Hand-over after the visit

The customer makes drive components for model cars and small robots, on its own lines. It wants a standard-size, high torque digital RC servo to build and sell to kit makers: 100,000 a year. It will pay for dedicated tooling if the complete servo, with its arm, stays under 9 euros ex works.

What it has to do, at 6.8 V:
- 25 kg cm (2.45 N m) at stall; 0.13 s per 60 degrees unloaded; 180 degrees of controlled travel.
- Work at 0.8 N m, which is 3.3 kg on the outer link hole, in runs of 15 minutes in 40 °C air. Jams to full stall last a second or two.

What it must fit:
- A bay opening of 40.5 x 20.5 mm, with 31 mm of depth below the rails and 60 mm of length above them. It is tipped in lead end first; there is 10 mm free for the lead below the rails.
- M4 screws on 49.5 x 10 mm.
- Output axis 10.2 mm from the middle of that pattern, toward the lead. Shaft end 18 mm above the rail face, within 0.5.
- The usual 25-tooth, 5.9 mm spline with an M3 centre screw. Existing links take M3 screws at 20.5 and 24.5 mm from the axis.
- Three-way plug at 2.54 mm pitch, plus in the middle, 4.8 to 6.8 V, standard servo pulses.

Other needs:
- No more than 80 g with the arm.
- Splashes, wet grass and dust, but no immersion.
- The lead must stand a 20 N tug.
- The customer's repair bench changes stripped gears, so the case must open with one screwdriver.
- Whatever is cut in-house must stay within the existing tool range: reamers from 2 mm, gear hobs from module 0.3.

Everything else is open.

## Design

**Getting 2.45 N m out of a 20 mm wide body**

I start with the motor, because torque and speed together fix its power whatever the ratio. Stall torque times free speed at the output is 2.45 N m x 8.0 rad/s = 19.7 W. I allow 31% for friction in the meshes and on their pins, so the motor must offer 28.5 W by the same product. At 6.8 V that means 4.2 A at stall. A brushed can motor, 17 mm across and 20 long, could be wound for 14 mN m at 4.3 A and 19,600 rpm, but that would leave no speed for the gearbox's drag. With a tenth fewer turns it reaches 21,900 rpm, and gives the same 14 mN m at 4.8 A. Slightly thicker wire makes up for the 0.04 ohm that I allow for a fuse: without the fuse, the motor gives 14.4 mN m at 4.9 A. A brushless motor would run cooler and last longer, but it needs a three-phase drive, and the 9 euros rule that out.

I leave the speed above 19,600 rpm to drag, and 19,600 rpm down to 77 rpm asks for 255:1. The body can be 20 mm wide, which leaves room for a 17.5 mm output wheel. At module 0.5 that wheel has 33 teeth, and a 10-tooth pinion gives 3.3:1. With only two more meshes each would have to make 8.8:1, and an 11-tooth pinion at module 0.3 would then need a 29 mm wheel. So there are four meshes: 51/11, 51/11, 36/10 and 33/10, which give 255.4:1.

Strung out in line, those four meshes would put 39 mm between the first and last axes. I fold them onto three: the output at x = -10.2, a centre pin at 0.8, and the motor's own axis at 10.1. The first and third gears turn on the centre pin. The second sits above the motor pinion, so something has to bridge that pinion and carry a pin. A moulded turret does it, and the second wheel is a hat that fits over the turret.

At stall the last mesh carries 2.45 N m / 8.44 mm = 290 N. Over a 4.8 mm face at module 0.5, with a form factor of about 0.4 for a load at the tooth's tip, that is 300 MPa at the root. Brass yields at 310. By the same sum, with friction added, the third wheel sees about 270 MPa and the second about 230. A steel output gear would have real margin, but brass turns, broaches and hobs quickly, and the price aim decides for brass. The three compound-gear pinions are hardened 42CrMo4, because few teeth make weak roots. The first wheel carries only 8.5 N a tooth, so it is 0.8 mm of hard-anodised 7075. Every gear is turned from bar and hobbed. The tool range sets module 0.3 for the fast meshes, and pins of 1.98 mm in bores reamed 2.03.

**Holding the axes in plastic**

A gear deck in PA6-GF30 closes the top of the middle case and carries the lower ends of both pins. The gear cover holds the upper ends. At stall both forces on the third gear push the same way, and the upper end of the centre pin takes about 230 N. On bare nylon that is over 60 MPa, so this pin stands in a 5 mm brass bush at each end. The end pin puts about 90 N on its socket in the cover, and goes without.

The output turns on two 6 x 10 x 2.5 ball bearings, 10.1 mm apart. The lower one sits inside the output gear, on a hollow boss of the deck. A potentiometer hangs under that boss and its split blade reaches up into a slot in the gear. It reads the output itself, so gear play does not hide from the controller. A magnet and a sensor chip would not wear, but they cost more.

The arm is milled from 6061 bar. It is slit, and two M2 screws close it on the spline. These and the M3 centre screw have the case screws' size 1 cross recess, as hex sockets would put more tools on the repair bench.

**Heat out, water out**

At 0.8 N m the motor draws 1.7 A through 6.8 V / 4.8 A = 1.4 ohm, which makes 4.0 W of heat. An all-plastic case would be cheapest but would trap it. The middle case is therefore aluminium 6063, with the motor glued into a 17.1 mm bore. A die casting would need draft along that bore, where only 1.45 mm of wall stands on each side. An extrusion needs none, and the volume pays for its die. The saw, a mill and a red anodise finish it.

The covers and deck are injection moulded. They weigh roughly 10 g; in aluminium they would weigh 20 and break the 80 g limit. At 100,000 a year the moulds pay, and they give bearing seats, tabs and ribs in one shot. They ask for 0.6 degrees of draft on the walls.

A 0.6 mm silicone cord lies round a lip at each case joint, squeezed by 25%. A nitrile ring runs on the 5.98 mm output journal, and a small one sits under each screw head. The lead leaves through a rubber block with a flange on each side of the wall; the inner one, 1.6 mm thick, takes the tug.

The board lies flat beside the motor, 20.5 x 16.7 mm. It carries the controller, four MOSFETs in a bridge and, in the supply, a slow 2.5 A fuse, which the working current of 1.7 A loads to two thirds. Two wires run to the motor and three to the potentiometer, with a fold of slack so that the board can be lifted.

**Closing it up, and opening it again**

1. Press the pinions into their wheels, and a bush and the end pin into the deck. Slide the first gear under the turret and drop in the centre pin. Lay the upper seal round its lip, and press the deck into the middle case.
2. Add the second gear, the output gear and the third gear, with grease, then the gear cover with its bush, seal and bearing.
3. Turn the servo over. Fit the potentiometer and the motor. Draw the lead through the strain relief, solder it and the five wires to the board, and lay the board in. Add the lower seal, the strain relief and the bottom cover.
4. Drive four 1.8 x 32 screws from below. They form 4.1 mm of thread in the gear cover and clamp the whole stack.

For repair, once the arm is off, four screws free the gear cover, and the third, output and second gears lift out.

**Against the hand-over note**

- Stall torque: 14 mN m x 255.4 x 0.69 = 2.47 N m. That leaves 1% and rests on the friction estimate; to be tested. It also leaves out the lead and the bridge. At about 0.06 ohm, by estimate, they take 0.06 / 1.48 = 4%, which leaves 2.37 N m: missed. The motor's wire must be thicker again, for 1.32 ohm instead of 1.39, and the dropped turns leave room for that.
- Speed: to be tested with gearbox drag. The motor's free speed alone gives 0.117 s per 60 degrees. For 0.13 s it must keep 19,650 rpm, so drag may take 14 mN m x (1 - 19,650 / 21,900) = 1.4 mN m at the motor. The plug's 5 A peak leaves only 4% over 4.8 A for a still faster winding.
- Travel and pulses: nothing in the gearing limits 180 degrees, and there is no hard stop. The controller's firmware sets the range; to be tested.
- Working load of 0.8 N m, a third of stall: met for the bearings' static load, about 120 N against 218. The tooth roots see about 100 MPa; fatigue of the brass under reversing load, with the notch at the root, has to be worked out. Flank wear, and motor temperature after 15 minutes at 40 °C, are to be tested.
- Jams at full stall: missed for the bearings, which go past their static rating. The tooth roots aren't shown to hold: 300 MPa against 310 rests on an assumed form factor and leaves out the notch.
- Bay: met once in place. The body is 40 x 20 in 40.5 x 20.5, 27.8 of 31 deep below the rails and 54.5 of 60 over the tabs. The strain relief stands out 4.3 of the free 10, and under rails of more than about 0.8 mm it has to bend as the servo is tipped in; to be tested.
- Met as drawn: 4.5 mm holes on 49.5 x 10, axis 10.2 from their middle, shaft height 18.0, 25-tooth 5.9 mm spline with M3, link holes at 20.5 and 24.5, plug at 2.54 with plus in the middle, supply 4.8 to 6.8 V.
- Mass: not shown. Motor 19 g, gears and bushes 20, middle case 12, mouldings 10 and about 15 for the rest, arm and lead included, make 76 of the allowed 80; to be summed piece by piece and weighed.
- Splash, wet grass, dust and the 20 N tug: to be tested.
- One screwdriver: met. It takes off the arm, opens the case and frees three of the four gears. The first gear comes out only with the deck, and motor and potentiometer are glued. The deck can be lifted with the potentiometer on it, as 30 mm of wire spans a gap of 12.
- Tool range: met. The smallest reamed bore is 2 mm and the finest module 0.3.
- Price: not costed; quotes for every piece have to settle the 9 euros. The brushed motor, brass wheels, potentiometer and moulded covers serve it.

The weak spots are at stall. With a link on the inner hole, its ball 2.5 mm above the arm, the lower and upper bearings carry up to about 370 and 360 N against a static rating of 218, so repeated jams will dent them. Both must be rated above 370 N static; the room for larger ones has to be worked out. The brass teeth work close to yield and their flanks will wear, so steel for the output gear and the second and third wheels has to be worked out before release. A lasting jam can burn the motor and whoever touches it, so the controller's firmware, which is no part of this design yet, has to cut the current when a stall outlasts two seconds. The fuse is there in case the bridge fails. It must pass a two-second jam but blow in a lasting one. A jam draws 4.8 A from 6.8 V but only 3.4 A from 4.8 V. That is 1.4 times the fuse's rating, which it may carry for an hour, so the host has to limit the current or cut the supply as well. The fuse is to be tested at both. Play at the output is about 1.5 degrees by estimate. The motor's solder tags clear the floor by only 0.2 mm, and the tolerances on that gap have yet to be added up.

The model below still has the small bearings and the motor of 1.39 ohm, and can't be released with them.

design.py (build123d, millimetres) builds the pieces and their assembly, and ends with product, the parts list, where each made piece names the folder of its shop programs. Part 1 of 2:

FILE: design.py
"""Standard-size 25 kg cm digital servo: three-part case, four spur meshes, potentiometer feedback, clamping horn."""
import math
from collections import namedtuple

from build123d import *


# ---- Case: x runs from the cable end to the motor end
CASE_L, CASE_W, CORNER_R = 40, 20, 1.5
BOTTOM_H, MIDDLE_H, COVER_H = 7.6, 20, 12.9
JOINT_Z = BOTTOM_H + MIDDLE_H  # top face of the middle case; the gearbox's levels count from here
DRAFT, INSIDE_R = 0.6, 0.4
LIP_L, LIP_W, LIP_R = 38.2, 18.2, 1
UPPER_LIP_H, LOWER_LIP_H = 0.8, 1.3
LIP_PLAY = 0.15  # a side, in the covers
SEAM = 0.1  # the covers stop short of the case's shoulders: the screws draw them onto the deck and the lower lip
SEAL_CORD, SEAL_GAP, SEAL_ANGLE = 0.6, 0.45, 35  # each cover's mouth is a cone that wedges the cord into the lip's corner, with 25% squeeze
SCREW_PITCH_X, SCREW_PITCH_Y = 35.3, 15.3
SCREW_D, SCREW_L, SCREW_THREAD_L, SCREW_PITCH, SCREW_HEAD_D, SCREW_HEAD_H = 1.8, 32, 10, 0.6, 3.8, 1.3
SCREW_CLEAR_D, SCREW_PILOT_D, PORT_D = 2.1, 1.45, 2
SCREW_SEAL_CORD, SCREW_SEAL_SEAT_D, SCREW_SEAL_SEAT_H = 0.5, 3, 0.4
SCREW_PLACES = [(i * SCREW_PITCH_X / 2, j * SCREW_PITCH_Y / 2) for i in (-1, 1) for j in (-1, 1)]

# ---- Axes
OUTPUT_X = -10.2
OUTPUT_TO_CENTRE, CENTRE_TO_MOTOR = 11, 9.3
SEAT_POSITION = 0.13  # tolerance zone of the moulded gear seats
CENTRE_X = OUTPUT_X + OUTPUT_TO_CENTRE
MOTOR_X = CENTRE_X + CENTRE_TO_MOTOR

# ---- Gears: 255 to 1, greased at assembly. The last two meshes have 0.06 of backlash, and keep some with their seats at the ends of their zones.
Gear = namedtuple("Gear", "module teeth shift tip_d backlash pressure_angle", defaults=(0.025, 20))
MOTOR_PINION = FIRST_PINION = Gear(0.3, 11, 0.4, 4.1, 0.02)
FIRST_WHEEL = Gear(0.3, 51, -0.4, 15.6, 0.07)
SECOND_WHEEL = Gear(0.3, 51, -0.4, 15.6, 0.05)
SECOND_PINION, THIRD_WHEEL = Gear(0.4, 10, 0.35, 5.05), Gear(0.4, 36, -0.09, 15.1, 0.035)
THIRD_PINION, OUTPUT_WHEEL = Gear(0.5, 10, 0.42, 6.35), Gear(0.5, 33, 0.12, 17.5, 0.035)  # coarse enough for the stall torque in brass
SPLINE_TEETH, SPLINE_D, SPLINE_ROOT_D, SPLINE_LAND = 25, 5.9, 5.3, 0.15  # the standard 25T servo spline
PIN_D = 1.98  # pins thick enough for the smallest reamer
PIN_BORE_D = 2.03  # as reamed: hardened and pressed into their wheels, the pinions keep 0.03 of play or more
PIN_SEAT_D, PIN_SOCKET_D = PIN_D - 0.02, PIN_D + 0.04  # the end pin is pressed into the deck, and slips into the cover
BUSH_D, BUSH_L, BUSH_BORE_D, BUSH_SEAT_D = 5, 2, 2, 4.96
PRESS, EDGE, LEAD_IN = 0.07, 0.15, 0.3  # the stubs of a pinion's teeth bite into its wheel; broken edges; mouths of seats
FIRST_WHEEL_T, FIRST_PINION_L, FIRST_SEAT_D = 0.8, 3, 3.5
SECOND_WHEEL_T, HAT_D, HAT_H, HOLLOW_D, HOLLOW_H, SECOND_SEAT_D = 1.2, 9.6, 5.5, 8, 3.9, 4
SECOND_STUB_L, SECOND_PINION_L = 1.75, 6.2
THIRD_WHEEL_T, THIRD_PINION_L, THIRD_SEAT_D = 2.6, 8.05, 5
MOTOR_PINION_L, MOTOR_PINION_BORE_D, KNURL_D = 1.8, 2, 2.05

# ---- Levels in the gearbox, above the joint face
SEAT_LEVEL, PLATE_UNDER, PLATE_TOP, SILL_TOP, RIM_TOP = -4.8, -3.7, -2.3, -1, 1.6
MOTOR_PINION_LEVEL, FIRST_LEVEL, SECOND_LEVEL, OUTPUT_LEVEL, UPPER_BEARING_LEVEL = -2.2, -1.9, -0.55, -0.5, 9.6
END_PLAY, FACE_GAP = 0.2, 0.05  # wheels that overlap lie 0.5 to 0.6 apart, and their end plays together take 0.3 of that
SECOND_PINION_LEVEL, THIRD_LEVEL = SECOND_LEVEL + HAT_H - SECOND_STUB_L, FIRST_LEVEL + FIRST_PINION_L + FACE_GAP
LOWER_BUSH_LEVEL, UPPER_BUSH_LEVEL = FIRST_LEVEL - FACE_GAP - BUSH_L, THIRD_LEVEL + THIRD_PINION_L + END_PLAY
CENTRE_PIN_L, END_PIN_LEVEL, END_PIN_L = 15.5, 0.6, 11

# ---- Ball bearings MR106 and the output gear, from its underside
BEARING_BORE, BEARING_D, BEARING_W, INNER_RING_D, OUTER_RING_BORE = 6, 10, 2.5, 7.1, 8.8
JOURNAL_D, GEAR_SEAT_D, COVER_SEAT_D = BEARING_BORE - 0.02, BEARING_D - 0.01, BEARING_D - 0.06  # the outer rings are pressed in
OUTPUT_HUB_D, OUTPUT_HUB_H, OUTPUT_FACE = 13, 1.7, 4.8
NECK_D, NECK_TOP = 6.5, UPPER_BEARING_LEVEL - END_PLAY - OUTPUT_LEVEL
SPLINE_TOP_Z, SPLINE_L = 45.8, 4.1
RUN_OUT_W, RUN_OUT_D = 0.5, 5.25  # a groove under the spline, where its broach runs out
OUTPUT_H = SPLINE_TOP_Z - JOINT_Z - OUTPUT_LEVEL
RING_RELIEF_D, RING_RELIEF_H = 8.4, 0.3  # keeps a shoulder off the inner ring
SLOT_L, SLOT_W, SLOT_H = 5.5, 1.5, 2
M3, M3_PITCH, M3_CORE_D, M2, M2_PITCH, M2_CORE_D, M2_CLEAR_D = 3, 0.5, 2.5, 2, 0.4, 1.6, 2.2
OUTPUT_THREAD_L, OUTPUT_DRILL_L = 6, 7.5
OUTPUT_SEAL_CORD, OUTPUT_SEAL_ROOM_D, OUTPUT_SEAL_ROOM_H = 0.8, 7.25, 1  # 21% squeeze
SEAL_LEAD_ANGLE, SEAL_LEAD_L = 20, 0.6  # spline and journal each enter the greased seal by a cone that starts inside its bore (ISO 3601-2)
SEAL_LEAD_NOSE_R, SEAL_LEAD_CREST_R = 0.1, 0.5  # the edges of the journal's cone; tumbling rounds those of the spline
SEAL_LEAD_RISE = SEAL_LEAD_L * math.tan(math.radians(SEAL_LEAD_ANGLE))

# ---- Gear cover, from the joint face
SLOPE_FOOT_H, SLOPE_TOP_X = 9.4, -12.6
LEDGE_H, LEDGE_BEND_X, SHOULDER_H, COVER_EDGE_R = 12.7, -9, 9.9, 0.3
CROWN_W, CROWN_FOOT_W, CROWN_END_X, CROWN_FOOT_X, CROWN_R = 17.7, 18.3, 16, 18, 1
BOSS_TOP_D, BOSS_H, CONE_FOOT_D, SHAFT_HOLE_D = 12.2, 13.6, 19.2, 6.3
GROOVE_X, GROOVE_W, GROOVE_DEPTH, GROOVE_R = 2.6, 0.8, 0.4, 2.8
LABEL_X, LABEL_L, LABEL_W, LABEL_R, LABEL_T, LABEL_MARGIN = 9.8, 10.6, 16, 0.8, 0.2, 0.15
TAB_SPAN, TAB_W, TAB_R, TAB_UNDER, TAB_T = 54.5, 18.4, 2.8, 0.2, 3
MOUNT_PITCH_X, MOUNT_PITCH_Y, MOUNT_D, MOUNT_GAP = 49.5, 10, 4.5, 2.4  # the standard servo bay
RIB_W, RIB_H, RIB_KNEE_X, RIB_END_X = 1.4, 5, 22, 26.6
ROOM_W, ROOM_END_X, ROOM_H, LOFT_W, ROOF_H = 18.2, 18.4, 8.6, 16, 11.6
BEARING_BOSS_D, PIN_BOSS_D, PIN_RELIEF_D, PILOT_DEPTH = 12.4, 4.4, 2.4, 7.2

# ---- Gear deck
SPIGOT_PLAY, TRAY_CHAMFER, RIM_W, SKIRT_W = 0.1, 3.4, 1, 1.6
CRUSH, CRUSH_W, CRUSH_X, CRUSH_Y = 0.04, 1.2, 15, 5  # eight crush ribs centre the deck in the case, and the cover on the deck
WELL_D, WELL_GAP_W, GAP_W, GAP_DRAFT = 16, 5.6, 7.2, 3  # the rim gives way to the wheels
HUB_BORE_D, COLLAR_D, SPOKES = 3.4, 9.4, 5
TURRET_D, TURRET_H, BRIDGE_D, BRIDGE_UNDER, WINDOW_X = 7, 2.55, 4.6, 0, -1.2
REGISTER_D, DECK_BOSS_D, DECK_RIB_W = 5.05, 7.4, 1
POT_WALL_L, POT_WALL_T, POT_PLAY, POT_SCREW_OFFSET, POT_BOSS_D = 8, 1.2, 0.1, 7.55, 4.2

# ---- Middle case
CAVITY_L, CAVITY_W, CAVITY_R = 37, 17, 1.6  # as extruded
MOTOR_BORE_D, PORT_WALL, PORT_SLIT_W, CUSP_X, CUSP_GAP = 17.1, 1.1, 1.1, 1, 11
POCKET_L, POCKET_W, DECK_POCKET_H, BOARD_POCKET_H, BOARD_POCKET_X = 37.2, 17.2, 5.8, 1.2, 2.8

# ---- Bottom cover, strain relief and lead
FLOOR_T, BASE_CHAMFER, HEAD_RECESS_R, HEAD_RECESS_H = 1.1, 0.5, 2.2, 1.3
TUB_W, TUB_L, POST_D, POST_FOOT_D = 17.6, 37.6, 4.2, 6.4
DIMPLE_D, DIMPLE_H = 3, 0.3  # the dimple sinks the sprue's scar
REST_X, REST_W, REST_REACH = 1.2, 1, 1.4  # ribs under the board
LEAD_Z, CORE_D, WIRE_D = 4.9, 1.3, 1
NOTCH_W, NOTCH_Z, NOTCH_DRAFT = 5.7, 3.45, 3
RELIEF_L, RELIEF_W, RELIEF_H, RELIEF_R = 4.3, 6.2, 3.4, 0.6
RELIEF_SQUEEZE, RELIEF_BORE_D, RELIEF_WAIST = 0.15, 1.1, 0.3  # 0.15 a side on the neck and 15% on each core
FLANGE_T, FLANGE_W, FLANGE_Z = 0.8, 7.4, 2.8
ANCHOR_T, ANCHOR_W, ANCHOR_Z = 1.6, 8.8, 2  # the inner flange takes a tug on the lead
PLUG_L, PLUG_W, PLUG_T, PLUG_PITCH = 14, 7.9, 2.7, 2.54  # JR servo plug
TIE_R, TIE_D, TIE_PITCH, TIE_TURNS = 3.9, 1.2, 1.3, 3

# ---- Bought units and the board
MOTOR_D, MOTOR_L, MOTOR_SHAFT_D, MOTOR_BOSS_D, MOTOR_BOSS_H = 17, 20, 2, 5, 1.4
TAG_Y, TAG_H = 5.8, 1.5
ARMATURE_D, ARMATURE_L, ARMATURE_UNDER = 12, 11, -14.5
POT_W, POT_H, POT_COLLAR_H, POT_SHAFT_D = 11.5, 4.5, 1.6, 3
POT_TAG_PITCH, POT_TAG_REACH, POT_TAG_L = 3.2, 1.1, 2.8
BLADE_T, BLADE_SLIT_W, BLADE_SLIT_H = SLOT_W + 0.08, 0.4, 3.5  # the split blade springs against both flanks of its slot
POT_SCREW_D, POT_SCREW_L, POT_SCREW_HEAD_D, POT_PILOT_D = 2, 4, 6, 1.6
BOARD_X0, BOARD_X1, BOARD_W, BOARD_T, BOARD_NOTCH_R, BOARD_SCOOP_R = -18.35, 2.2, 16.7, 1, 1.6, 9
BOARD_Z = BOTTOM_H - LOWER_LIP_H + (BOARD_POCKET_H - BOARD_T) / 2
LEAD_PAD_X, LEAD_PAD_PITCH, MOTOR_PAD_X, MOTOR_PAD_Y, POT_PAD_X = -14, 1.9, -0.9, 7.1, -16.7

# ---- Horn, from the underside of its hub; the arm points along +x
HUB_D, HORN_H, ARM_W, ARM_T, PAD_T, BLEND_R, HUB_END_X = 15, 6, 6.6, 3, 5, 8, 7.5
LINK_HOLES, ARM_L, PAD_X = (20.5, 24.5), 27.8, 17.6
SOCKET_H, SOCKET_PLAY, HEAD_WELL_D, HEAD_WELL_H, M3_CLEAR_D = 3.4, 0.05, 8.4, 1.6, 3.2
SLIT_W, SLIT_END_X, SLIT_END_D, HORN_EDGE = 0.6, 9.2, M3_CLEAR_D, 0.25
CLAMP_X, CLAMP_Z, CLAMP_SEAT_Y, CLAMP_SEAT_D, CLAMP_SCREW_L = 5, 2.7, 3.6, 4, 8
CENTRE_SCREW_L, CENTRE_SCREW_HEAD_D, CENTRE_SCREW_HEAD_H = 5, 5.5, 2

ON_FLOOR = (Align.CENTER, Align.CENTER, Align.MIN)
HANGING = (Align.CENTER, Align.CENTER, Align.MAX)


def level(z):
    return Plane.XY.offset(z)


def at_level(shapes, z):
    return shapes.filter_by_position(Axis.Z, z - 0.01, z + 0.01)


def polar(r, angle):
    return r * math.cos(angle), r * math.sin(angle)


def root_d(gear):
    return gear.module * (gear.teeth - 2.5 + 2 * gear.shift)


def flank(gear):
    """Radius and half angle of a tooth, from root to tip, along its involute."""
    pressure = math.radians(gear.pressure_angle)
    pitch_r = gear.module * gear.teeth / 2
    base_r, root_r, tip_r = pitch_r * math.cos(pressure), root_d(gear) / 2, gear.tip_d / 2
    thickness = gear.module * (math.pi / 2 + 2 * gear.shift * math.tan(pressure)) - gear.backlash

    def half_angle(r):
        roll = math.acos(min(base_r / r, 1))
        return thickness / (2 * pitch_r) + math.tan(pressure) - pressure - math.tan(roll) + roll

    start_r = base_r if base_r > root_r + 0.05 else root_r
    return [(r, half_angle(r)) for r in sorted({root_r, start_r, (start_r + tip_r) / 2, tip_r})]


def teeth_sketch(gear, z=0):
    """The toothed outline, with one tooth on +x."""
    side, pitch = flank(gear), 2 * math.pi / gear.teeth
    with BuildSketch(level(z)) as outline:
        with BuildLine():
            for k in range(gear.teeth):
                rising, falling = ([polar(r, k * pitch + way * half) for r, half in side] for way in (-1, 1))
                for points in (rising, falling):
                    ThreePointArc(*points[-3:])
                    if len(points) > 3:
                        Line(*points[:2])
                ThreePointArc(rising[-1], polar(side[-1][0], k * pitch), falling[-1])
                ThreePointArc(falling[0], polar(side[0][0], (k + 0.5) * pitch), polar(side[0][0], (k + 1) * pitch - side[0][1]))
        make_face()
    return outline.sketch


def spline_points(play=0):
    """The V serrations of the output's spline, or with play those of the horn's socket."""
    pitch, land = 2 * math.pi / SPLINE_TEETH, SPLINE_LAND / SPLINE_D
    tip, root = SPLINE_D / 2 + play, SPLINE_ROOT_D / 2 + play
    return [polar(r, k * pitch + turn) for k in range(SPLINE_TEETH) for r, turn in ((tip, -land), (tip, land), (root, pitch / 2 - land), (root, pitch / 2 + land))]


def section_sketch(points, plane=Plane.XZ):
    """A closed outline through points of a plane."""
    with BuildSketch(plane) as section:
        with BuildLine():
            Polyline(*points, close=True)
        make_face()
    return section.sketch


def corner_sketch(r, z, places=SCREW_PLACES):
    """The corners of the case, each as far as a radius round its screw."""
    with BuildSketch(level(z)) as corners:
        with Locations(*[(x + math.copysign(r, x), y + math.copysign(r, y)) for x, y in places]):
            RectangleRounded(4 * r, 4 * r, r)
    return corners.sketch


def lip_sketch(z, grown=0):
    """The outline of the middle case's lips, grown all round."""
    with BuildSketch(level(z)) as lip:
        RectangleRounded(LIP_L + 2 * grown, LIP_W + 2 * grown, LIP_R + grown)
    return lip.sketch


# ---------------------------------------------------------------- the case
def seal_seat(rim_z, way):
    """The conical mouth of a cover: with lip and shoulder it touches the squeezed cord on three sides."""
    slope = math.tan(math.radians(SEAL_ANGLE))
    mouth = SEAL_GAP / 2 * (1 + 1 / math.tan(math.radians(45 - SEAL_ANGLE / 2))) - SEAM * slope
    with BuildPart() as seat:
        extrude(lip_sketch(rim_z, mouth), amount=mouth / slope, dir=(0, 0, way), taper=SEAL_ANGLE)
    return seat.part


def cover_crown():
    """The raised top of the gear cover, which stands a ledge's width inside its walls."""
    rise = (COVER_H - SLOPE_FOOT_H) / (SLOPE_TOP_X + CASE_L / 2)
    with BuildPart() as crown:
        for z, end, width in ((SLOPE_FOOT_H, CROWN_FOOT_X, CROWN_FOOT_W), (COVER_H, CROWN_END_X, CROWN_W)):
            with BuildSketch(level(z)):
                with Locations(((end - CASE_L / 2) / 2, 0)):
                    RectangleRounded(end + CASE_L / 2, width, CROWN_R)
        loft(ruled=True)
        fillet(crown.edges().group_by(Axis.Z)[-1], COVER_EDGE_R)
        split(bisect_by=Plane((SLOPE_TOP_X, 0, COVER_H), z_dir=(-rise, 0, 1)), keep=Keep.BOTTOM)
        split(bisect_by=Plane.YZ.offset(SLOPE_TOP_X - 3), keep=Keep.TOP)
    return crown.part


def cover_room():
    """The room for the gears: round at both ends, and narrower under the crown."""
    with BuildPart() as room:
        with BuildSketch(level(RIM_TOP)):
            with Locations(((OUTPUT_X + MOTOR_X) / 2, 0)):
                SlotCenterToCenter(MOTOR_X - OUTPUT_X, LOFT_W)
        extrude(amount=COVER_H, taper=DRAFT)
        wall = COVER_H - ROOF_H
        extrude(section_sketch([(-CASE_L / 2, RIM_TOP), (-CASE_L / 2, SLOPE_FOOT_H - 1.5 * wall), (SLOPE_TOP_X + wall, ROOF_H), (CROWN_END_X - wall, ROOF_H),
                                (CROWN_FOOT_X - wall, ROOM_H), (CROWN_FOOT_X - wall, RIM_TOP)]), amount=CASE_W / 2, both=True, mode=Mode.INTERSECT)
        fillet(room.faces().sort_by(Axis.Z)[-1].edges(), INSIDE_R)
        with BuildSketch(level(RIM_TOP)):
            with Locations(((OUTPUT_X - ROOM_W / 2 + ROOM_END_X) / 2, 0)):
                SlotOverall(ROOM_END_X - OUTPUT_X + ROOM_W / 2, ROOM_W)
        extrude(amount=ROOM_H - RIM_TOP, taper=DRAFT)
    return room.part


def make_gear_cover():
    end, tab_top = CASE_L / 2, TAB_UNDER + TAB_T
    slope_x = SLOPE_TOP_X - (COVER_H - LEDGE_H) * (SLOPE_TOP_X + end) / (COVER_H - SLOPE_FOOT_H)
    bearing_top = UPPER_BEARING_LEVEL + BEARING_W
    with BuildPart() as cover:
        # walls, with the slope at the cable end and the ledge that falls toward the motor end
        with BuildSketch(level(SEAM)):
            RectangleRounded(CASE_L, CASE_W, CORNER_R)
        extrude(amount=COVER_H, taper=DRAFT)
        with BuildSketch(Plane.XZ):
            with BuildLine():
                Polyline((end, SHOULDER_H), (end, 0), (-end, 0), (-end, SLOPE_FOOT_H), (slope_x, LEDGE_H), (LEDGE_BEND_X, LEDGE_H))
                TangentArc((LEDGE_BEND_X, LEDGE_H), (end, SHOULDER_H), tangent=(1, 0))
            make_face()
        extrude(amount=CASE_W, both=True, mode=Mode.INTERSECT)
        fillet([e for e in cover.edges() if e.bounding_box().min.Z > ROOM_H and e.bounding_box().size.Y < CASE_W - CORNER_R], COVER_EDGE_R)
        add(cover_crown())
        with Locations((OUTPUT_X, 0, BOSS_H)):
            Cone(CONE_FOOT_D / 2, BOSS_TOP_D / 2, BOSS_H - SLOPE_FOOT_H, align=HANGING)
        fillet(cover.edges().group_by(Axis.Z)[-1], 2 * COVER_EDGE_R)
        # mounting tabs, blended into the walls, and their ribs
        with BuildSketch(level(TAB_UNDER)):
            RectangleRounded(TAB_SPAN, TAB_W, TAB_R)
        extrude(amount=TAB_T, taper=DRAFT)
        fillet(at_level(cover.edges(), tab_top).filter_by_position(Axis.X, -end, end), INSIDE_R)
        extrude(section_sketch([(-RIB_END_X, tab_top), (-RIB_KNEE_X, RIB_H), (RIB_KNEE_X, RIB_H), (RIB_END_X, tab_top)]), amount=RIB_W / 2, both=True)
        with BuildSketch(level(TAB_UNDER)):
            with GridLocations(MOUNT_PITCH_X, MOUNT_PITCH_Y, 2, 2):
                Circle(MOUNT_D / 2)
            with GridLocations(TAB_SPAN, MOUNT_PITCH_Y, 2, 2):
                Rectangle(MOUNT_D, MOUNT_GAP)
        extrude(amount=TAB_T, mode=Mode.SUBTRACT)
        # groove across the top, and the label's recess
        with BuildSketch(level(COVER_H)):
            with Locations((GROOVE_X, 0)):
                Circle(GROOVE_R + GROOVE_W / 2)
                with Locations((GROOVE_W / 2, 0)):
                    Rectangle(CASE_W, CASE_W, align=(Align.MIN, Align.CENTER), mode=Mode.SUBTRACT)
                Rectangle(GROOVE_W, CASE_W)
                Circle(GROOVE_R - GROOVE_W / 2, mode=Mode.SUBTRACT)
        extrude(amount=-GROOVE_DEPTH, mode=Mode.SUBTRACT)
        with BuildSketch(level(COVER_H)):
            with Locations((LABEL_X, 0)):
                RectangleRounded(LABEL_L + 2 * LABEL_MARGIN, LABEL_W + 2 * LABEL_MARGIN, LABEL_R + LABEL_MARGIN)
        extrude(amount=-LABEL_T, mode=Mode.SUBTRACT)
        # inside: the seal's cone, the deck's seat and the gear room
        add(seal_seat(SEAM, 1), mode=Mode.SUBTRACT)
        extrude(lip_sketch(0, LIP_PLAY), amount=RIM_TOP, mode=Mode.SUBTRACT)
        add(cover_room(), mode=Mode.SUBTRACT)
        # bearing seat with the shaft seal's room above it
        with Locations((OUTPUT_X, 0, UPPER_BEARING_LEVEL)):
            Cylinder(BEARING_BOSS_D / 2, ROOF_H - UPPER_BEARING_LEVEL, align=ON_FLOOR)
            Cone(COVER_SEAT_D / 2 + LEAD_IN, COVER_SEAT_D / 2, LEAD_IN, align=ON_FLOOR, mode=Mode.SUBTRACT)
        with Locations((OUTPUT_X, 0, RIM_TOP)):
            for d, top in ((COVER_SEAT_D, bearing_top), (OUTPUT_SEAL_ROOM_D, bearing_top + OUTPUT_SEAL_ROOM_H), (SHAFT_HOLE_D, BOSS_H)):
                Cylinder(d / 2, top - RIM_TOP, align=ON_FLOOR, mode=Mode.SUBTRACT)
        with Locations((OUTPUT_X, 0, bearing_top)):
            Cone(OUTPUT_SEAL_ROOM_D / 2 + EDGE, OUTPUT_SEAL_ROOM_D / 2, LEAD_IN, align=ON_FLOOR, mode=Mode.SUBTRACT)
        # seat of the centre pin's bush, and the end pin's socket
        for x, boss_d, d, top in ((CENTRE_X, DECK_BOSS_D, BUSH_SEAT_D, UPPER_BUSH_LEVEL + BUSH_L), (MOTOR_X, PIN_BOSS_D, PIN_SOCKET_D, END_PIN_LEVEL + END_PIN_L + END_PLAY)):
            with Locations((x, 0, UPPER_BEARING_LEVEL)):
                Cylinder(boss_d / 2, ROOF_H - UPPER_BEARING_LEVEL, align=ON_FLOOR)
                Cylinder(d / 2, top - UPPER_BEARING_LEVEL, align=ON_FLOOR, mode=Mode.SUBTRACT)
                Cone(d / 2 + LEAD_IN, d / 2, LEAD_IN, align=ON_FLOOR, mode=Mode.SUBTRACT)
        with Locations((CENTRE_X, 0, LOWER_BUSH_LEVEL)):
            Cylinder(PIN_RELIEF_D / 2, CENTRE_PIN_L + END_PLAY, align=ON_FLOOR, mode=Mode.SUBTRACT)
        # pilot holes of the case screws
        with Locations(*SCREW_PLACES):
            Cylinder(SCREW_PILOT_D / 2, PILOT_DEPTH, align=ON_FLOOR, mode=Mode.SUBTRACT)
    return cover.part


def crush_rib(plane, pocket, lip):
    """A web across the deck, whose edges stand tight in the case's pocket and in the cover's recess."""
    low, high = pocket / 2 + CRUSH, lip / 2 + LIP_PLAY + CRUSH
    edge = [(low - 2 * LEAD_IN, SEAT_LEVEL), (low, SEAT_LEVEL + 2 * LEAD_IN), (low, UPPER_LIP_H), (high, UPPER_LIP_H), (high, RIM_TOP - EDGE), (high - EDGE, RIM_TOP)]
    with BuildPart() as rib:
        extrude(section_sketch(edge + [(-u, z) for u, z in reversed(edge)], plane), amount=CRUSH_W / 2, both=True)
    return rib.part


def rim_gaps():
    """Where the deck's rim is cut down to a sill: the first gear slides in over it, and the second wheel turns above it."""
    with BuildPart() as gaps:
        with BuildSketch(level(SILL_TOP)):
            with Locations((MOTOR_X + GAP_W / 2, 0)):
                Rectangle(GAP_W / 2 + CENTRE_TO_MOTOR + WELL_D / 2, 3 * CASE_W, align=(Align.MAX, Align.CENTER))
            with Locations((MOTOR_X, 0)):
                Circle(WELL_D / 2 + EDGE)
                Rectangle(CASE_L, GAP_W, align=(Align.MIN, Align.CENTER))
        extrude(amount=RIM_TOP - SILL_TOP, taper=-GAP_DRAFT)
    return gaps.part


def make_gear_deck():
    spigot_l, spigot_w = POCKET_L - 2 * SPIGOT_PLAY, POCKET_W - 2 * SPIGOT_PLAY
    pot_under, screw_x = SEAT_LEVEL - POT_H, OUTPUT_X + POT_SCREW_OFFSET
    with BuildPart() as deck:
        # flange on the case's lip and spigot in its mouth, with their crush ribs
        extrude(lip_sketch(UPPER_LIP_H), amount=RIM_TOP - UPPER_LIP_H)
        with BuildSketch(level(UPPER_LIP_H)):
            Rectangle(spigot_l, spigot_w)
        extrude(amount=UPPER_LIP_H - SEAT_LEVEL, dir=(0, 0, -1), taper=DRAFT)
        chamfer(deck.edges().group_by(Axis.Z)[0], LEAD_IN)
        for way in (-1, 1):
            add(crush_rib(Plane.YZ.offset(way * CRUSH_X), POCKET_W, LIP_W))
            add(crush_rib(Plane.XZ.offset(way * CRUSH_Y), POCKET_L, LIP_L))
        # the tray, with a collar and spokes that tie the lower bearing's boss to the rim
        with BuildSketch(level(PLATE_TOP)) as floor:
            Rectangle(spigot_l - 2 * RIM_W, spigot_w - 2 * RIM_W)
            chamfer(floor.vertices(), TRAY_CHAMFER)
        extrude(amount=RIM_TOP - PLATE_TOP, taper=-DRAFT, mode=Mode.SUBTRACT)
        with BuildSketch(level(PLATE_TOP)):
            with Locations((OUTPUT_X, 0)):
                Circle(COLLAR_D / 2)
                with PolarLocations(0, SPOKES, 90, 180, endpoint=True):
                    Rectangle(spigot_l / 2 + OUTPUT_X - EDGE, DECK_RIB_W, align=(Align.MIN, Align.CENTER))
        extrude(amount=SILL_TOP - PLATE_TOP)
        # room for the wheels, which leaves the flange as a pad at each corner
        with BuildSketch(level(PLATE_TOP)):
            with Locations((CENTRE_X, 0)):
                Circle(WELL_D / 2)
                Rectangle(WELL_GAP_W, CASE_W)
        extrude(amount=SILL_TOP - PLATE_TOP, mode=Mode.SUBTRACT)
        add(rim_gaps(), mode=Mode.SUBTRACT)
        with BuildSketch(level(UPPER_LIP_H)):
            with Locations((OUTPUT_X, 0)):
                Circle(ROOM_W / 2)
                Rectangle(GAP_W, CASE_W)
                Rectangle(CASE_W, GAP_W)
        extrude(amount=RIM_TOP - UPPER_LIP_H, mode=Mode.SUBTRACT)
        for height in (RIM_TOP, SEAT_LEVEL):
            extrude(corner_sketch(SCREW_CLEAR_D / 2, UPPER_LIP_H), amount=abs(height - UPPER_LIP_H), dir=(0, 0, height - UPPER_LIP_H), taper=-DRAFT, mode=Mode.SUBTRACT)
        # hollow boss for the lower bearing; its shoulder gives way to the first wheel
        with BuildSketch(level(PLATE_TOP)):
            with Locations((OUTPUT_X, 0)):
                Circle(INNER_RING_D / 2)
                with Locations((JOURNAL_D / 2 + 0.03, 0)):
                    Rectangle(INNER_RING_D, INNER_RING_D, align=(Align.MIN, Align.CENTER), mode=Mode.SUBTRACT)
        extrude(amount=OUTPUT_LEVEL - PLATE_TOP)
        with Locations((OUTPUT_X, 0, OUTPUT_LEVEL)):
            Cylinder(JOURNAL_D / 2, BEARING_W, align=ON_FLOOR)
        chamfer(deck.edges().group_by(Axis.Z)[-1], LEAD_IN)
        # turret over the motor pinion, open toward the first wheel
        with BuildSketch(level(PLATE_TOP)):
            with Locations((MOTOR_X, 0)):
                Circle(TURRET_D / 2)
                with Locations((WINDOW_X, 0)):
                    Rectangle(TURRET_D, TURRET_D, align=(Align.MAX, Align.CENTER), mode=Mode.SUBTRACT)
        extrude(amount=TURRET_H - PLATE_TOP, taper=DRAFT)
        with Locations((MOTOR_X, 0, BRIDGE_UNDER)):
            Cylinder(BRIDGE_D / 2, SECOND_PINION_LEVEL - FACE_GAP - BRIDGE_UNDER, align=ON_FLOOR)
        # the roots of boss and turret are rounded, and the floors between the spokes
        for d, height, r in ((INNER_RING_D, SILL_TOP, INSIDE_R), (TURRET_D, PLATE_TOP, INSIDE_R / 2)):
            fillet([e for e in at_level(deck.edges(), height).filter_by(GeomType.CIRCLE) if math.isclose(e.radius, d / 2)], r)
        fillet(at_level(deck.faces().filter_by(Plane.XY), PLATE_TOP).sort_by(SortBy.AREA)[:-1].edges(), INSIDE_R)
        # underside: cored out between a skirt, bosses on the three axes and their ribs; then the potentiometer's walls and screw boss
        with BuildSketch(level(SEAT_LEVEL)) as coring:
            Rectangle(spigot_l - 2 * SKIRT_W, spigot_w - 2 * SKIRT_W)
            chamfer(coring.vertices(), TRAY_CHAMFER - SKIRT_W)
            Rectangle(spigot_l, DECK_RIB_W, mode=Mode.SUBTRACT)
            with Locations((OUTPUT_X, 0), (CENTRE_X, 0), (MOTOR_X, 0)):
                Circle(DECK_BOSS_D / 2, mode=Mode.SUBTRACT)
                Rectangle(DECK_RIB_W, spigot_w, mode=Mode.SUBTRACT)
        extrude(amount=PLATE_UNDER - SEAT_LEVEL, mode=Mode.SUBTRACT)
        with BuildSketch(level(PLATE_UNDER)):
            with Locations((OUTPUT_X, 0)):
                with GridLocations(0, POT_W + POT_PLAY + POT_WALL_T, 1, 2):
                    Rectangle(POT_WALL_L, POT_WALL_T)
        extrude(amount=PLATE_UNDER - pot_under, dir=(0, 0, -1), taper=DRAFT)
        with BuildSketch(level(PLATE_UNDER)):
            with Locations((screw_x, 0)):
                Circle(POT_BOSS_D / 2)
            with Locations((OUTPUT_X, 0)):
                Rectangle(POT_W + POT_PLAY, POT_W, mode=Mode.SUBTRACT)
        extrude(amount=PLATE_UNDER - pot_under - POT_PLAY, dir=(0, 0, -1), taper=DRAFT)
        # bores
        with Locations((OUTPUT_X, 0, SEAT_LEVEL)):
            Cylinder(REGISTER_D / 2, POT_COLLAR_H + POT_PLAY, align=ON_FLOOR, mode=Mode.SUBTRACT)
            Cone(HUB_BORE_D / 2 + 0.1, HUB_BORE_D / 2, OUTPUT_LEVEL + BEARING_W - SEAT_LEVEL, align=ON_FLOOR, mode=Mode.SUBTRACT)
        add(turret_core(), mode=Mode.SUBTRACT)
        with Locations((OUTPUT_X, 0, SEAT_LEVEL), (MOTOR_X, 0, SEAT_LEVEL)):
            Cone(REGISTER_D / 2 + LEAD_IN, REGISTER_D / 2, LEAD_IN, align=ON_FLOOR, mode=Mode.SUBTRACT)
        for x, d, floor_level, mouth in ((CENTRE_X, BUSH_SEAT_D, LOWER_BUSH_LEVEL, PLATE_TOP), (MOTOR_X, PIN_SEAT_D, END_PIN_LEVEL, SECOND_PINION_LEVEL - FACE_GAP)):
            with Locations((x, 0, mouth)):
                Cylinder(d / 2, mouth - floor_level, align=HANGING, mode=Mode.SUBTRACT)
                Cone(d / 2, d / 2 + EDGE, EDGE, align=HANGING, mode=Mode.SUBTRACT)
        with Locations((screw_x, 0, pot_under)):
            Cylinder(POT_PILOT_D / 2, SEAT_LEVEL - pot_under, align=ON_FLOOR, mode=Mode.SUBTRACT)
    return deck.part


def turret_core():
    """The motor's register, running up into the room of its pinion."""
    with BuildPart() as core:
        revolve(section_sketch([(0, SEAT_LEVEL), (REGISTER_D / 2, SEAT_LEVEL), (REGISTER_D / 2, PLATE_TOP), (BRIDGE_D / 2, BRIDGE_UNDER), (0, BRIDGE_UNDER)],
                               Plane.XZ.shift_origin((MOTOR_X, 0, 0))), Axis((MOTOR_X, 0, 0), (0, 0, 1)))
    return core.part


def case_profile(bore_d=MOTOR_BORE_D, port_d=PORT_D, z=0):
    """The extruded section: electronics bay, motor bore and four open screw ports."""
    with BuildSketch(level(z)) as profile:
        RectangleRounded(CASE_L, CASE_W, CORNER_R)
        with BuildSketch(mode=Mode.SUBTRACT):
            with Locations(((CUSP_X - CAVITY_L / 2) / 2, 0)):
                RectangleRounded(CUSP_X + CAVITY_L / 2, CAVITY_W, CAVITY_R)
            with Locations(*SCREW_PLACES):
                Circle(PORT_D / 2 + PORT_WALL, mode=Mode.SUBTRACT)
            with Locations((MOTOR_X, 0)):
                Circle(bore_d / 2)
            Rectangle(MOTOR_X, CUSP_GAP, align=(Align.MIN, Align.CENTER))
            for x, y in SCREW_PLACES:
                with Locations(Location((x, y), math.degrees(math.atan2(-y, math.copysign(y, -x))))):
                    Circle(port_d / 2)
                    Rectangle(PORT_D + PORT_WALL, PORT_SLIT_W, align=(Align.MIN, Align.CENTER))
    return profile.sketch


def make_middle_case():
    with BuildPart() as case:
        extrude(case_profile(z=-LOWER_LIP_H), amount=LOWER_LIP_H + MIDDLE_H + UPPER_LIP_H)
        # a lip at each end
        for z, height in ((0, -LOWER_LIP_H), (MIDDLE_H, UPPER_LIP_H)):
            with BuildSketch(level(z)):
                Rectangle(CASE_L, CASE_W)
                RectangleRounded(LIP_L, LIP_W, LIP_R, mode=Mode.SUBTRACT)
            extrude(amount=height, mode=Mode.SUBTRACT)
        ends = case.faces().filter_by(Plane.XY).sort_by(Axis.Z)
        chamfer(ends[0].outer_wire().edges() + ends[-1].outer_wire().edges(), EDGE)
        with Locations((MOTOR_X, 0, -LOWER_LIP_H)):
            Cone(MOTOR_BORE_D / 2 + EDGE, MOTOR_BORE_D / 2, EDGE, align=ON_FLOOR, mode=Mode.SUBTRACT)
        # pockets for the deck's spigot and for the board
        with BuildSketch(level(MIDDLE_H + UPPER_LIP_H)):
            RectangleRounded(POCKET_L, POCKET_W, CAVITY_R)
        extrude(amount=-DECK_POCKET_H, mode=Mode.SUBTRACT)
        with BuildSketch(level(-LOWER_LIP_H)):
            with Locations(((BOARD_POCKET_X - POCKET_L / 2) / 2, 0)):
                RectangleRounded(BOARD_POCKET_X + POCKET_L / 2, POCKET_W, CAVITY_R)
        extrude(amount=BOARD_POCKET_H, mode=Mode.SUBTRACT)
    return case.part


def notch_points(top, grown=0):
    """The cable notch in the end wall, as (y, z)."""
    half, flare = NOTCH_W / 2 + grown, (top - NOTCH_Z) * math.tan(math.radians(NOTCH_DRAFT))
    return [(-half, NOTCH_Z - grown), (half, NOTCH_Z - grown), (half + flare, top), (-half - flare, top)]


def make_bottom_cover():
    rim, lip_end = BOTTOM_H - SEAM, BOTTOM_H - LOWER_LIP_H
    with BuildPart() as cover:
        with BuildSketch(level(rim)):
            RectangleRounded(CASE_L, CASE_W, CORNER_R)
        extrude(amount=rim, dir=(0, 0, -1), taper=DRAFT)
        chamfer(cover.edges().group_by(Axis.Z)[0], BASE_CHAMFER)
        # the tub, stepped at its mouth for the lip and the seal
        with BuildSketch(level(lip_end)):
            RectangleRounded(TUB_L, TUB_W, LIP_R)
        extrude(amount=lip_end - FLOOR_T, dir=(0, 0, -1), taper=DRAFT, mode=Mode.SUBTRACT)
        fillet(at_level(cover.edges(), FLOOR_T), INSIDE_R)
        Cone(DIMPLE_D / 2 + DIMPLE_H, DIMPLE_D / 2, DIMPLE_H, align=ON_FLOOR, mode=Mode.SUBTRACT)
        # corner posts on wider feet, and the ribs that carry the board
        for d, top in ((POST_FOOT_D, HEAD_RECESS_H + FLOOR_T), (POST_D, lip_end)):
            with BuildSketch(level(FLOOR_T)):
                for x, y in SCREW_PLACES:
                    with Locations((x + math.copysign(d / 2, x), y + math.copysign(d / 2, y))):
                        RectangleRounded(2 * d, 2 * d, d / 2)
                RectangleRounded(LIP_L, LIP_W, LIP_R, mode=Mode.INTERSECT)
                if top == lip_end:
                    with Locations((MOTOR_X, 0)):
                        Circle(MOTOR_D / 2 + 0.15, mode=Mode.SUBTRACT)
                    with Locations((REST_X, 0)):
                        with GridLocations(0, LIP_W - REST_REACH, 1, 2):
                            Rectangle(REST_W, REST_REACH)
            extrude(amount=top - FLOOR_T, taper=DRAFT)
        extrude(lip_sketch(lip_end, LIP_PLAY), amount=LOWER_LIP_H, mode=Mode.SUBTRACT)
        add(seal_seat(rim, -1), mode=Mode.SUBTRACT)
        extrude(section_sketch(notch_points(BOTTOM_H), Plane.YZ.offset(-CASE_L / 2)), amount=(CASE_L - TUB_L) / 2 + 0.2, dir=(1, 0, 0), mode=Mode.SUBTRACT)
        # recesses for the screw heads, seats for their seals, and the holes
        extrude(corner_sketch(HEAD_RECESS_R, 0), amount=HEAD_RECESS_H, mode=Mode.SUBTRACT)
        with Locations(*SCREW_PLACES):
            Cylinder(SCREW_SEAL_SEAT_D / 2, HEAD_RECESS_H + SCREW_SEAL_SEAT_H, align=ON_FLOOR, mode=Mode.SUBTRACT)
            Cone(SCREW_CLEAR_D / 2 - 0.07, SCREW_CLEAR_D / 2, lip_end, align=ON_FLOOR, mode=Mode.SUBTRACT)
    return cover.part


def lead_passage(x):
    """Three joined holes, each a little smaller than its core."""
    with BuildSketch(Plane.YZ.offset(x)) as passage:
        with GridLocations(CORE_D, 0, 3, 1):
            Circle(RELIEF_BORE_D / 2)
        Rectangle(2 * CORE_D, RELIEF_WAIST)
    return passage.sketch


def make_strain_relief():
    """Its origin lies on the lead's middle, in the outer face of the end wall."""
    wall, lip_end = (CASE_L - TUB_L) / 2 + 0.1, BOTTOM_H - LOWER_LIP_H
    neck = lambda top: section_sketch([(y, z - LEAD_Z) for y, z in notch_points(top, RELIEF_SQUEEZE)], Plane.YZ)
    with BuildPart() as relief:
        with BuildSketch(Plane.YZ):
            RectangleRounded(RELIEF_W, RELIEF_H, RELIEF_R)
        extrude(amount=-RELIEF_L)
        # a flange on each side of the wall
        for x, thickness, width, foot, top in ((-FLANGE_T, FLANGE_T, FLANGE_W, FLANGE_Z, BOTTOM_H), (wall, ANCHOR_T, ANCHOR_W, ANCHOR_Z, lip_end)):
            with BuildSketch(Plane.YZ.offset(x)):
                with Locations((0, (top + foot) / 2 - LEAD_Z)):
                    RectangleRounded(width, top - foot, RELIEF_R)
            extrude(amount=thickness)
        # the neck is squeezed into the notch, and by the middle case's lip and shoulder; it backs the case seal
        for top, length in ((lip_end + RELIEF_SQUEEZE, wall), (BOTTOM_H - SEAL_CORD - SEAM, (CASE_L - LIP_L) / 2),
                            (BOTTOM_H + RELIEF_SQUEEZE, (CASE_L - LIP_L) / 2 - SEAL_GAP)):
            extrude(neck(top), amount=length, dir=(1, 0, 0))
        extrude(lead_passage(0), amount=RELIEF_L, both=True, mode=Mode.SUBTRACT)
    return relief.part


def make_label():
    with BuildPart() as label:
        with BuildSketch():
            RectangleRounded(LABEL_L, LABEL_W, LABEL_R)
        extrude(amount=LABEL_T)
    return label.part


def make_control_board():
    with BuildPart() as board:
        with BuildSketch():
            with Locations(((BOARD_X0 + BOARD_X1) / 2, 0)):
                RectangleRounded(BOARD_X1 - BOARD_X0, BOARD_W, 1)
            with Locations((MOTOR_X, 0)):
                Circle(BOARD_SCOOP_R, mode=Mode.SUBTRACT)
        extrude(amount=BOARD_T)
        extrude(corner_sketch(BOARD_NOTCH_R, 0, SCREW_PLACES[:2]), amount=BOARD_T, mode=Mode.SUBTRACT)
    return board.part


# ---------------------------------------------------------------- the gears
def pinion(gear, length, bore_d, seat_d=None, stub_l=0):
    """A pinion; at its foot the teeth are turned down to stubs, which are pressed into the wheel."""
    tip, stub = gear.tip_d / 2, ((seat_d or 0) + PRESS) / 2
    foot = [(stub - EDGE, 0), (stub, EDGE), (stub, stub_l), (tip, stub_l)] if seat_d else [(tip - EDGE, 0), (tip, EDGE)]
    with BuildPart() as part:
        extrude(teeth_sketch(gear._replace(tip_d=gear.tip_d + 0.02)), amount=length)
        revolve(section_sketch([(bore_d / 2, 0), *foot, (tip, length - EDGE), (tip - EDGE, length), (bore_d / 2, length)]), Axis.Z, mode=Mode.INTERSECT)
    return part.part


def flat_wheel(gear, thickness, bore_d):
    with BuildPart() as wheel:
        extrude(teeth_sketch(gear), amount=thickness)
        with Locations((0, 0, thickness)):
            CounterSinkHole(bore_d / 2, bore_d / 2 + EDGE, counter_sink_angle=90)
    return wheel.part


def make_motor_pinion():
    return pinion(MOTOR_PINION, MOTOR_PINION_L, MOTOR_PINION_BORE_D)


def make_first_pinion():
    return pinion(FIRST_PINION, FIRST_PINION_L, PIN_BORE_D, FIRST_SEAT_D, FIRST_WHEEL_T)


def make_second_pinion():
    return pinion(SECOND_PINION, SECOND_PINION_L, PIN_BORE_D, SECOND_SEAT_D, SECOND_STUB_L)


def make_third_pinion():
    return pinion(THIRD_PINION, THIRD_PINION_L, PIN_BORE_D, THIRD_SEAT_D, THIRD_WHEEL_T)


def make_first_wheel():
    return flat_wheel(FIRST_WHEEL, FIRST_WHEEL_T, FIRST_SEAT_D)


def make_third_wheel():
    return flat_wheel(THIRD_WHEEL, THIRD_WHEEL_T, THIRD_SEAT_D)


def make_second_wheel():
    """A hat that sits over the deck's turret."""
    with BuildPart() as wheel:
        extrude(teeth_sketch(SECOND_WHEEL), amount=SECOND_WHEEL_T)
        Cylinder(HAT_D / 2, HAT_H, align=ON_FLOOR)
        chamfer(wheel.edges().group_by(Axis.Z)[-1], 2 * EDGE)
        Cylinder(HOLLOW_D / 2, HOLLOW_H, align=ON_FLOOR, mode=Mode.SUBTRACT)
        with Locations((0, 0, HAT_H)):
            CounterSinkHole(SECOND_SEAT_D / 2, SECOND_SEAT_D / 2 + EDGE, counter_sink_angle=90)
    return wheel.part


def make_pin_bush():
    """Its thrust face lies at z = 0, where the pin enters."""
    with BuildPart() as bush:
        Cylinder(BUSH_D / 2, BUSH_L, align=ON_FLOOR)
        chamfer(bush.edges().group_by(Axis.Z)[-1], EDGE)
        with Locations(Plane(origin=(0, 0, 0), z_dir=(0, 0, -1))):
            CounterSinkHole(BUSH_BORE_D / 2, BUSH_BORE_D / 2 + EDGE, counter_sink_angle=90)
    return bush.part


def make_output_gear():
    spline_foot, journal_top, edge = OUTPUT_H - SPLINE_L, OUTPUT_H - SPLINE_L - RUN_OUT_W, LEAD_IN
    nose_r = SPLINE_D / 2 - SEAL_LEAD_RISE
    with BuildPart() as gear:
        # the spline, with its lead-in for seal and horn
        extrude(section_sketch(spline_points(), level(spline_foot)), amount=SPLINE_L, dir=(0, 0, 1))
        with Locations((0, 0, OUTPUT_H)):
            Cone(nose_r + SEAL_LEAD_RISE * OUTPUT_H / SEAL_LEAD_L, nose_r, OUTPUT_H, align=HANGING, mode=Mode.INTERSECT)
        # hub, neck, journal with its rounded lead-in for the seal, run-out groove, and the wheel
        revolve(section_sketch([(0, 0), (OUTPUT_HUB_D / 2 - edge, 0), (OUTPUT_HUB_D / 2, edge), (OUTPUT_HUB_D / 2, OUTPUT_HUB_H), (NECK_D / 2, OUTPUT_HUB_H),
                                (NECK_D / 2, NECK_TOP), (JOURNAL_D / 2, NECK_TOP), (JOURNAL_D / 2, journal_top - SEAL_LEAD_L), (JOURNAL_D / 2 - SEAL_LEAD_RISE, journal_top),
                                (RUN_OUT_D / 2, journal_top), (RUN_OUT_D / 2, spline_foot), (0, spline_foot)]), Axis.Z)
        for z, r in ((journal_top, SEAL_LEAD_NOSE_R), (journal_top - SEAL_LEAD_L, SEAL_LEAD_CREST_R)):
            fillet(at_level(gear.edges().filter_by(GeomType.CIRCLE), z).sort_by(SortBy.RADIUS)[-1], r)
        extrude(teeth_sketch(OUTPUT_WHEEL, OUTPUT_HUB_H), amount=OUTPUT_FACE)
        # seat of the lower bearing, and the slot for the potentiometer's blade
        Cylinder(GEAR_SEAT_D / 2, BEARING_W, align=ON_FLOOR, mode=Mode.SUBTRACT)
        Cone(GEAR_SEAT_D / 2 + edge, GEAR_SEAT_D / 2, edge, align=ON_FLOOR, mode=Mode.SUBTRACT)
        Cylinder(RING_RELIEF_D / 2, BEARING_W + RING_RELIEF_H, align=ON_FLOOR, mode=Mode.SUBTRACT)
        with BuildSketch(level(BEARING_W + RING_RELIEF_H)):
            SlotOverall(SLOT_L, SLOT_W)
        extrude(amount=SLOT_H, mode=Mode.SUBTRACT)
        with BuildSketch(level(BEARING_W + RING_RELIEF_H)):
            SlotOverall(SLOT_L + 2 * LEAD_IN, SLOT_W + 2 * LEAD_IN)
        extrude(amount=LEAD_IN, taper=45, mode=Mode.SUBTRACT)
        # M3 for the centre screw
        revolve(section_sketch([(0, OUTPUT_H), (M3 / 2 + EDGE, OUTPUT_H), (M3 / 2, OUTPUT_H - EDGE), (M3 / 2, OUTPUT_H - OUTPUT_THREAD_L), (M3_CORE_D / 2, OUTPUT_H - OUTPUT_THREAD_L),
                                (M3_CORE_D / 2, OUTPUT_H - OUTPUT_DRILL_L), (0, OUTPUT_H - OUTPUT_DRILL_L - M3_CORE_D / 2 / math.tan(math.radians(70)))]), Axis.Z, mode=Mode.SUBTRACT)
    return gear.part


# ---------------------------------------------------------------- the horn
def horn_outline():
    with BuildSketch() as outline:
        with Locations(((ARM_L - ARM_W / 2) / 2, 0)):
            SlotOverall(ARM_L + ARM_W / 2, ARM_W)
        Circle(HUB_D / 2)
        fillet(outline.vertices().filter_by_position(Axis.X, 0, HUB_D / 2, inclusive=(False, False)), BLEND_R)
    return outline.sketch


def clamp_seat(way):
    """The plane on which a clamp screw's head bears: one on each side of the spline, facing opposite ways."""
    return Plane((way * CLAMP_X, -way * CLAMP_SEAT_Y, CLAMP_Z), z_dir=(0, -way, 0))

def make_horn():
    with BuildPart() as horn:
        extrude(horn_outline(), amount=HORN_H)
        chamfer(horn.edges().group_by(Axis.Z)[-1], HORN_EDGE)
        # the arm is thinner than the hub, and keeps a pad under the link holes
        with Locations((HUB_END_X, 0)):
            Box(ARM_L, HUB_D, HORN_H - ARM_T, align=(Align.MIN, Align.CENTER, Align.MIN), mode=Mode.SUBTRACT)
        with BuildSketch(level(HORN_H - PAD_T)):
            with Locations(((PAD_X + ARM_L) / 2, 0)):
                SlotOverall(ARM_L - PAD_X, ARM_W)
        extrude(amount=PAD_T - ARM_T)
        with Locations(*[(x, 0, HORN_H) for x in LINK_HOLES]):
            CounterSinkHole(M3 / 2, M3 / 2 + EDGE, counter_sink_angle=90)
        # socket for the 25T spline, and the centre screw's well
        extrude(section_sketch(spline_points(SOCKET_PLAY), Plane.XY), amount=SOCKET_H, dir=(0, 0, 1), mode=Mode.SUBTRACT)
        Cone(SPLINE_D / 2 + EDGE, SPLINE_D / 2 + EDGE - 0.6, 0.6, align=ON_FLOOR, mode=Mode.SUBTRACT)
        with Locations((0, 0, HORN_H)):
            CounterBoreHole(M3_CLEAR_D / 2, HEAD_WELL_D / 2, HEAD_WELL_H)
            Cone(HEAD_WELL_D / 2, HEAD_WELL_D / 2 + HORN_EDGE, HORN_EDGE, align=HANGING, mode=Mode.SUBTRACT)
        # the slit, ending in a hole, and the two screws across it
        with Locations((SLIT_END_X, 0, HORN_H)):
            CounterSinkHole(SLIT_END_D / 2, SLIT_END_D / 2 + HORN_EDGE, counter_sink_angle=90)
            Box(SLIT_END_X + HUB_D, SLIT_W, HORN_H, align=(Align.MAX, Align.CENTER, Align.MAX), mode=Mode.SUBTRACT)
        for way in (1, -1):
            with Locations(clamp_seat(way)):
                Cylinder(CLAMP_SEAT_D / 2, HUB_D / 2, align=ON_FLOOR, mode=Mode.SUBTRACT)
                Cylinder(M2_CLEAR_D / 2, CLAMP_SEAT_Y, align=HANGING, mode=Mode.SUBTRACT)
                Cylinder(M2 / 2, HUB_D, align=HANGING, mode=Mode.SUBTRACT)
    return horn.part


# ---------------------------------------------------------------- bought parts
def make_motor():
    """Can with its two magnets, bearing bosses and solder tags; the front face lies at z = 0."""
    bore = MOTOR_SHAFT_D / 2 + 0.03
    with BuildPart() as motor:
        Cylinder(MOTOR_D / 2, MOTOR_L, align=HANGING)
        fillet(motor.edges().group_by(Axis.Z)[-1], 0.6)
        Cylinder(MOTOR_BOSS_D / 2, MOTOR_BOSS_H, align=ON_FLOOR)
        with Locations((0, 0, -MOTOR_L)):
            Cylinder(MOTOR_BOSS_D / 2, MOTOR_BOSS_H, align=HANGING)
            fillet(motor.edges().group_by(Axis.Z)[0], 0.5)
            with GridLocations(0, 2 * TAG_Y, 1, 2):
                Box(3.4, 2.4, 0.4, align=HANGING)
                Box(1.6, 0.4, TAG_H, align=HANGING)
        with Locations((0, 0, -1)):
            Cylinder(MOTOR_D / 2 - 0.7, MOTOR_L - 3, align=HANGING, mode=Mode.SUBTRACT)
        with BuildSketch(level(ARMATURE_UNDER - 1)):  # magnets
            Circle(MOTOR_D / 2 - 0.5)
            Circle(ARMATURE_D / 2 + 0.25, mode=Mode.SUBTRACT)
            Rectangle(4, MOTOR_D, mode=Mode.SUBTRACT)
        extrude(amount=ARMATURE_L + 2)
        with Locations((0, 0, MOTOR_BOSS_H)):
            Cylinder(bore, MOTOR_L + MOTOR_BOSS_H + 0.8, align=HANGING, mode=Mode.SUBTRACT)
    return motor.part


def make_motor_rotor():
    """Shaft, three-pole armature and commutator."""
    with BuildPart() as rotor:
        with Locations((0, 0, -MOTOR_L - 0.7)):
            Cylinder(MOTOR_SHAFT_D / 2, MOTOR_L + 0.7 + MOTOR_PINION_LEVEL + MOTOR_PINION_L - SEAT_LEVEL, align=ON_FLOOR)
        with Locations((0, 0, MOTOR_PINION_LEVEL - SEAT_LEVEL)):  # the knurled end that takes the pinion
            Cylinder(KNURL_D / 2, MOTOR_PINION_L, align=ON_FLOOR)
        chamfer(rotor.edges().group_by(Axis.Z)[-1], EDGE)
        with BuildSketch(level(ARMATURE_UNDER)):
            Circle(ARMATURE_D / 2)
            with PolarLocations(ARMATURE_D / 2, 3):
                Rectangle(5, 1.4, mode=Mode.SUBTRACT)
        extrude(amount=ARMATURE_L)
        with Locations((0, 0, -1.1)):
            Cylinder(2, MOTOR_L - 3.2, align=HANGING)
    return rotor.part


def make_potentiometer():
    """Its face, under the collar, lies at z = 0."""
    with BuildPart() as pot:
        with BuildSketch():
            RectangleRounded(POT_W, POT_W, 1)
        extrude(amount=-POT_H)
        Cylinder(MOTOR_BOSS_D / 2, POT_COLLAR_H, align=ON_FLOOR)
        with Locations((0, 0, 1 - POT_H)):
            Cylinder(POT_SHAFT_D / 2 + 0.03, POT_H + POT_COLLAR_H, align=ON_FLOOR, mode=Mode.SUBTRACT)
        with Locations((-POT_W / 2, 0, -1)):
            with GridLocations(0, POT_TAG_PITCH, 1, 3):
                Box(POT_TAG_REACH, 1.2, 0.3, align=(Align.MAX, Align.CENTER, Align.MAX))
        with Locations((-POT_W / 2 - POT_TAG_REACH, 0, -1)):
            with GridLocations(0, POT_TAG_PITCH, 1, 3):
                Box(0.3, 1.2, POT_TAG_L, align=HANGING)
    return pot.part


def make_potentiometer_shaft():
    slot_mouth = OUTPUT_LEVEL + BEARING_W + RING_RELIEF_H - SEAT_LEVEL
    with BuildPart() as shaft:
        with Locations((0, 0, 1.05 - POT_H)):
            Cylinder(POT_SHAFT_D / 2, slot_mouth + SLOT_H + POT_H - 1.25, align=ON_FLOOR)
        with Locations((0, 0, slot_mouth - RING_RELIEF_H)):
            with GridLocations(0, BLADE_T + POT_SHAFT_D, 1, 2):
                Box(POT_SHAFT_D, POT_SHAFT_D, POT_H, align=ON_FLOOR, mode=Mode.SUBTRACT)
        chamfer(shaft.edges().group_by(Axis.Z)[-1].filter_by(Axis.X), LEAD_IN)
        with Locations((0, 0, slot_mouth + SLOT_H - END_PLAY)):
            Box(POT_SHAFT_D, BLADE_SLIT_W, BLADE_SLIT_H, align=HANGING, mode=Mode.SUBTRACT)
    return shaft.part


def make_bearing_inner_ring():
    with BuildPart() as ring:
        Cylinder(INNER_RING_D / 2, BEARING_W, align=ON_FLOOR)
        Cylinder(BEARING_BORE / 2, BEARING_W, align=ON_FLOOR, mode=Mode.SUBTRACT)
    return ring.part


def make_bearing_outer_ring():
    inner, land, outer = INNER_RING_D / 2 + 0.03, OUTER_RING_BORE / 2, BEARING_D / 2
    with BuildPart() as ring:
        revolve(section_sketch([(inner, 0.5), (land, 0.5), (land, 0), (outer - EDGE, 0), (outer, EDGE), (outer, BEARING_W - EDGE), (outer - EDGE, BEARING_W),
                                (land, BEARING_W), (land, BEARING_W - 0.5), (inner, BEARING_W - 0.5)]), Axis.Z)
    return ring.part


def gear_pin(length):
    with BuildPart() as pin:
        Cylinder(PIN_D / 2, length, align=ON_FLOOR)
        chamfer(pin.edges().filter_by(GeomType.CIRCLE), 0.2)
    return pin.part


def cross_screw(d, length, head_d, head_h=SCREW_HEAD_H):
    with BuildPart() as screw:
        Cylinder(head_d / 2, head_h, align=ON_FLOOR)
        fillet(screw.edges().group_by(Axis.Z)[-1], 0.7)
        Cylinder(d / 2, length, align=HANGING)
        chamfer(screw.edges().group_by(Axis.Z)[0], 0.35)
        with BuildSketch(level(head_h)):
            Rectangle(2.1, 0.5)
            Rectangle(0.5, 2.1)
        extrude(amount=-0.9, mode=Mode.SUBTRACT)
    return screw.part


def o_ring(bore, cord):
    with BuildPart() as ring:
        Torus((bore + cord) / 2, cord / 2)
    return ring.part


def make_case_seal():
    """An O-ring as it lies stretched round a lip."""
    path = lip_sketch(0, SEAL_GAP / 2).wire()
    with BuildPart() as seal:
        with BuildSketch(Plane(path @ 0, z_dir=path % 0)):
            Circle(SEAL_CORD / 2)
        sweep(path=path)
    return seal.part


def make_plug():
    """The lead enters at z = 0, and the sockets open at the top."""
    with BuildPart() as plug:
        Box(PLUG_W, PLUG_T, PLUG_L, align=ON_FLOOR)
        chamfer(plug.edges().filter_by(Axis.Z).group_by(Axis.Y)[0], 0.6)
        with GridLocations(PLUG_PITCH, 0, 3, 1):
            Box(1.7, 1.7, 3, align=ON_FLOOR, mode=Mode.SUBTRACT)
            with Locations((0, 0, PLUG_L)):
                Box(1, 1, 6, align=HANGING, mode=Mode.SUBTRACT)
            with Locations((0, PLUG_T / 2, 0.65 * PLUG_L)):
                Box(1.5, 0.8, 2, mode=Mode.SUBTRACT)
    return plug.part


def make_twist_tie():
    with BuildPart() as tie:
        with BuildLine():
            coil = Helix(TIE_PITCH, TIE_PITCH * TIE_TURNS, TIE_R, center=(0, 0, -TIE_PITCH * TIE_TURNS / 2))
        with BuildSketch(Plane(coil @ 0, z_dir=coil % 0)):
            Circle(TIE_D / 2)
        sweep(is_frenet=True)
    return tie.part


# ---------------------------------------------------------------- places
def in_gearbox(x, height, turn=0):
    return Location((x, 0, JOINT_Z + height), (0, 0, turn))
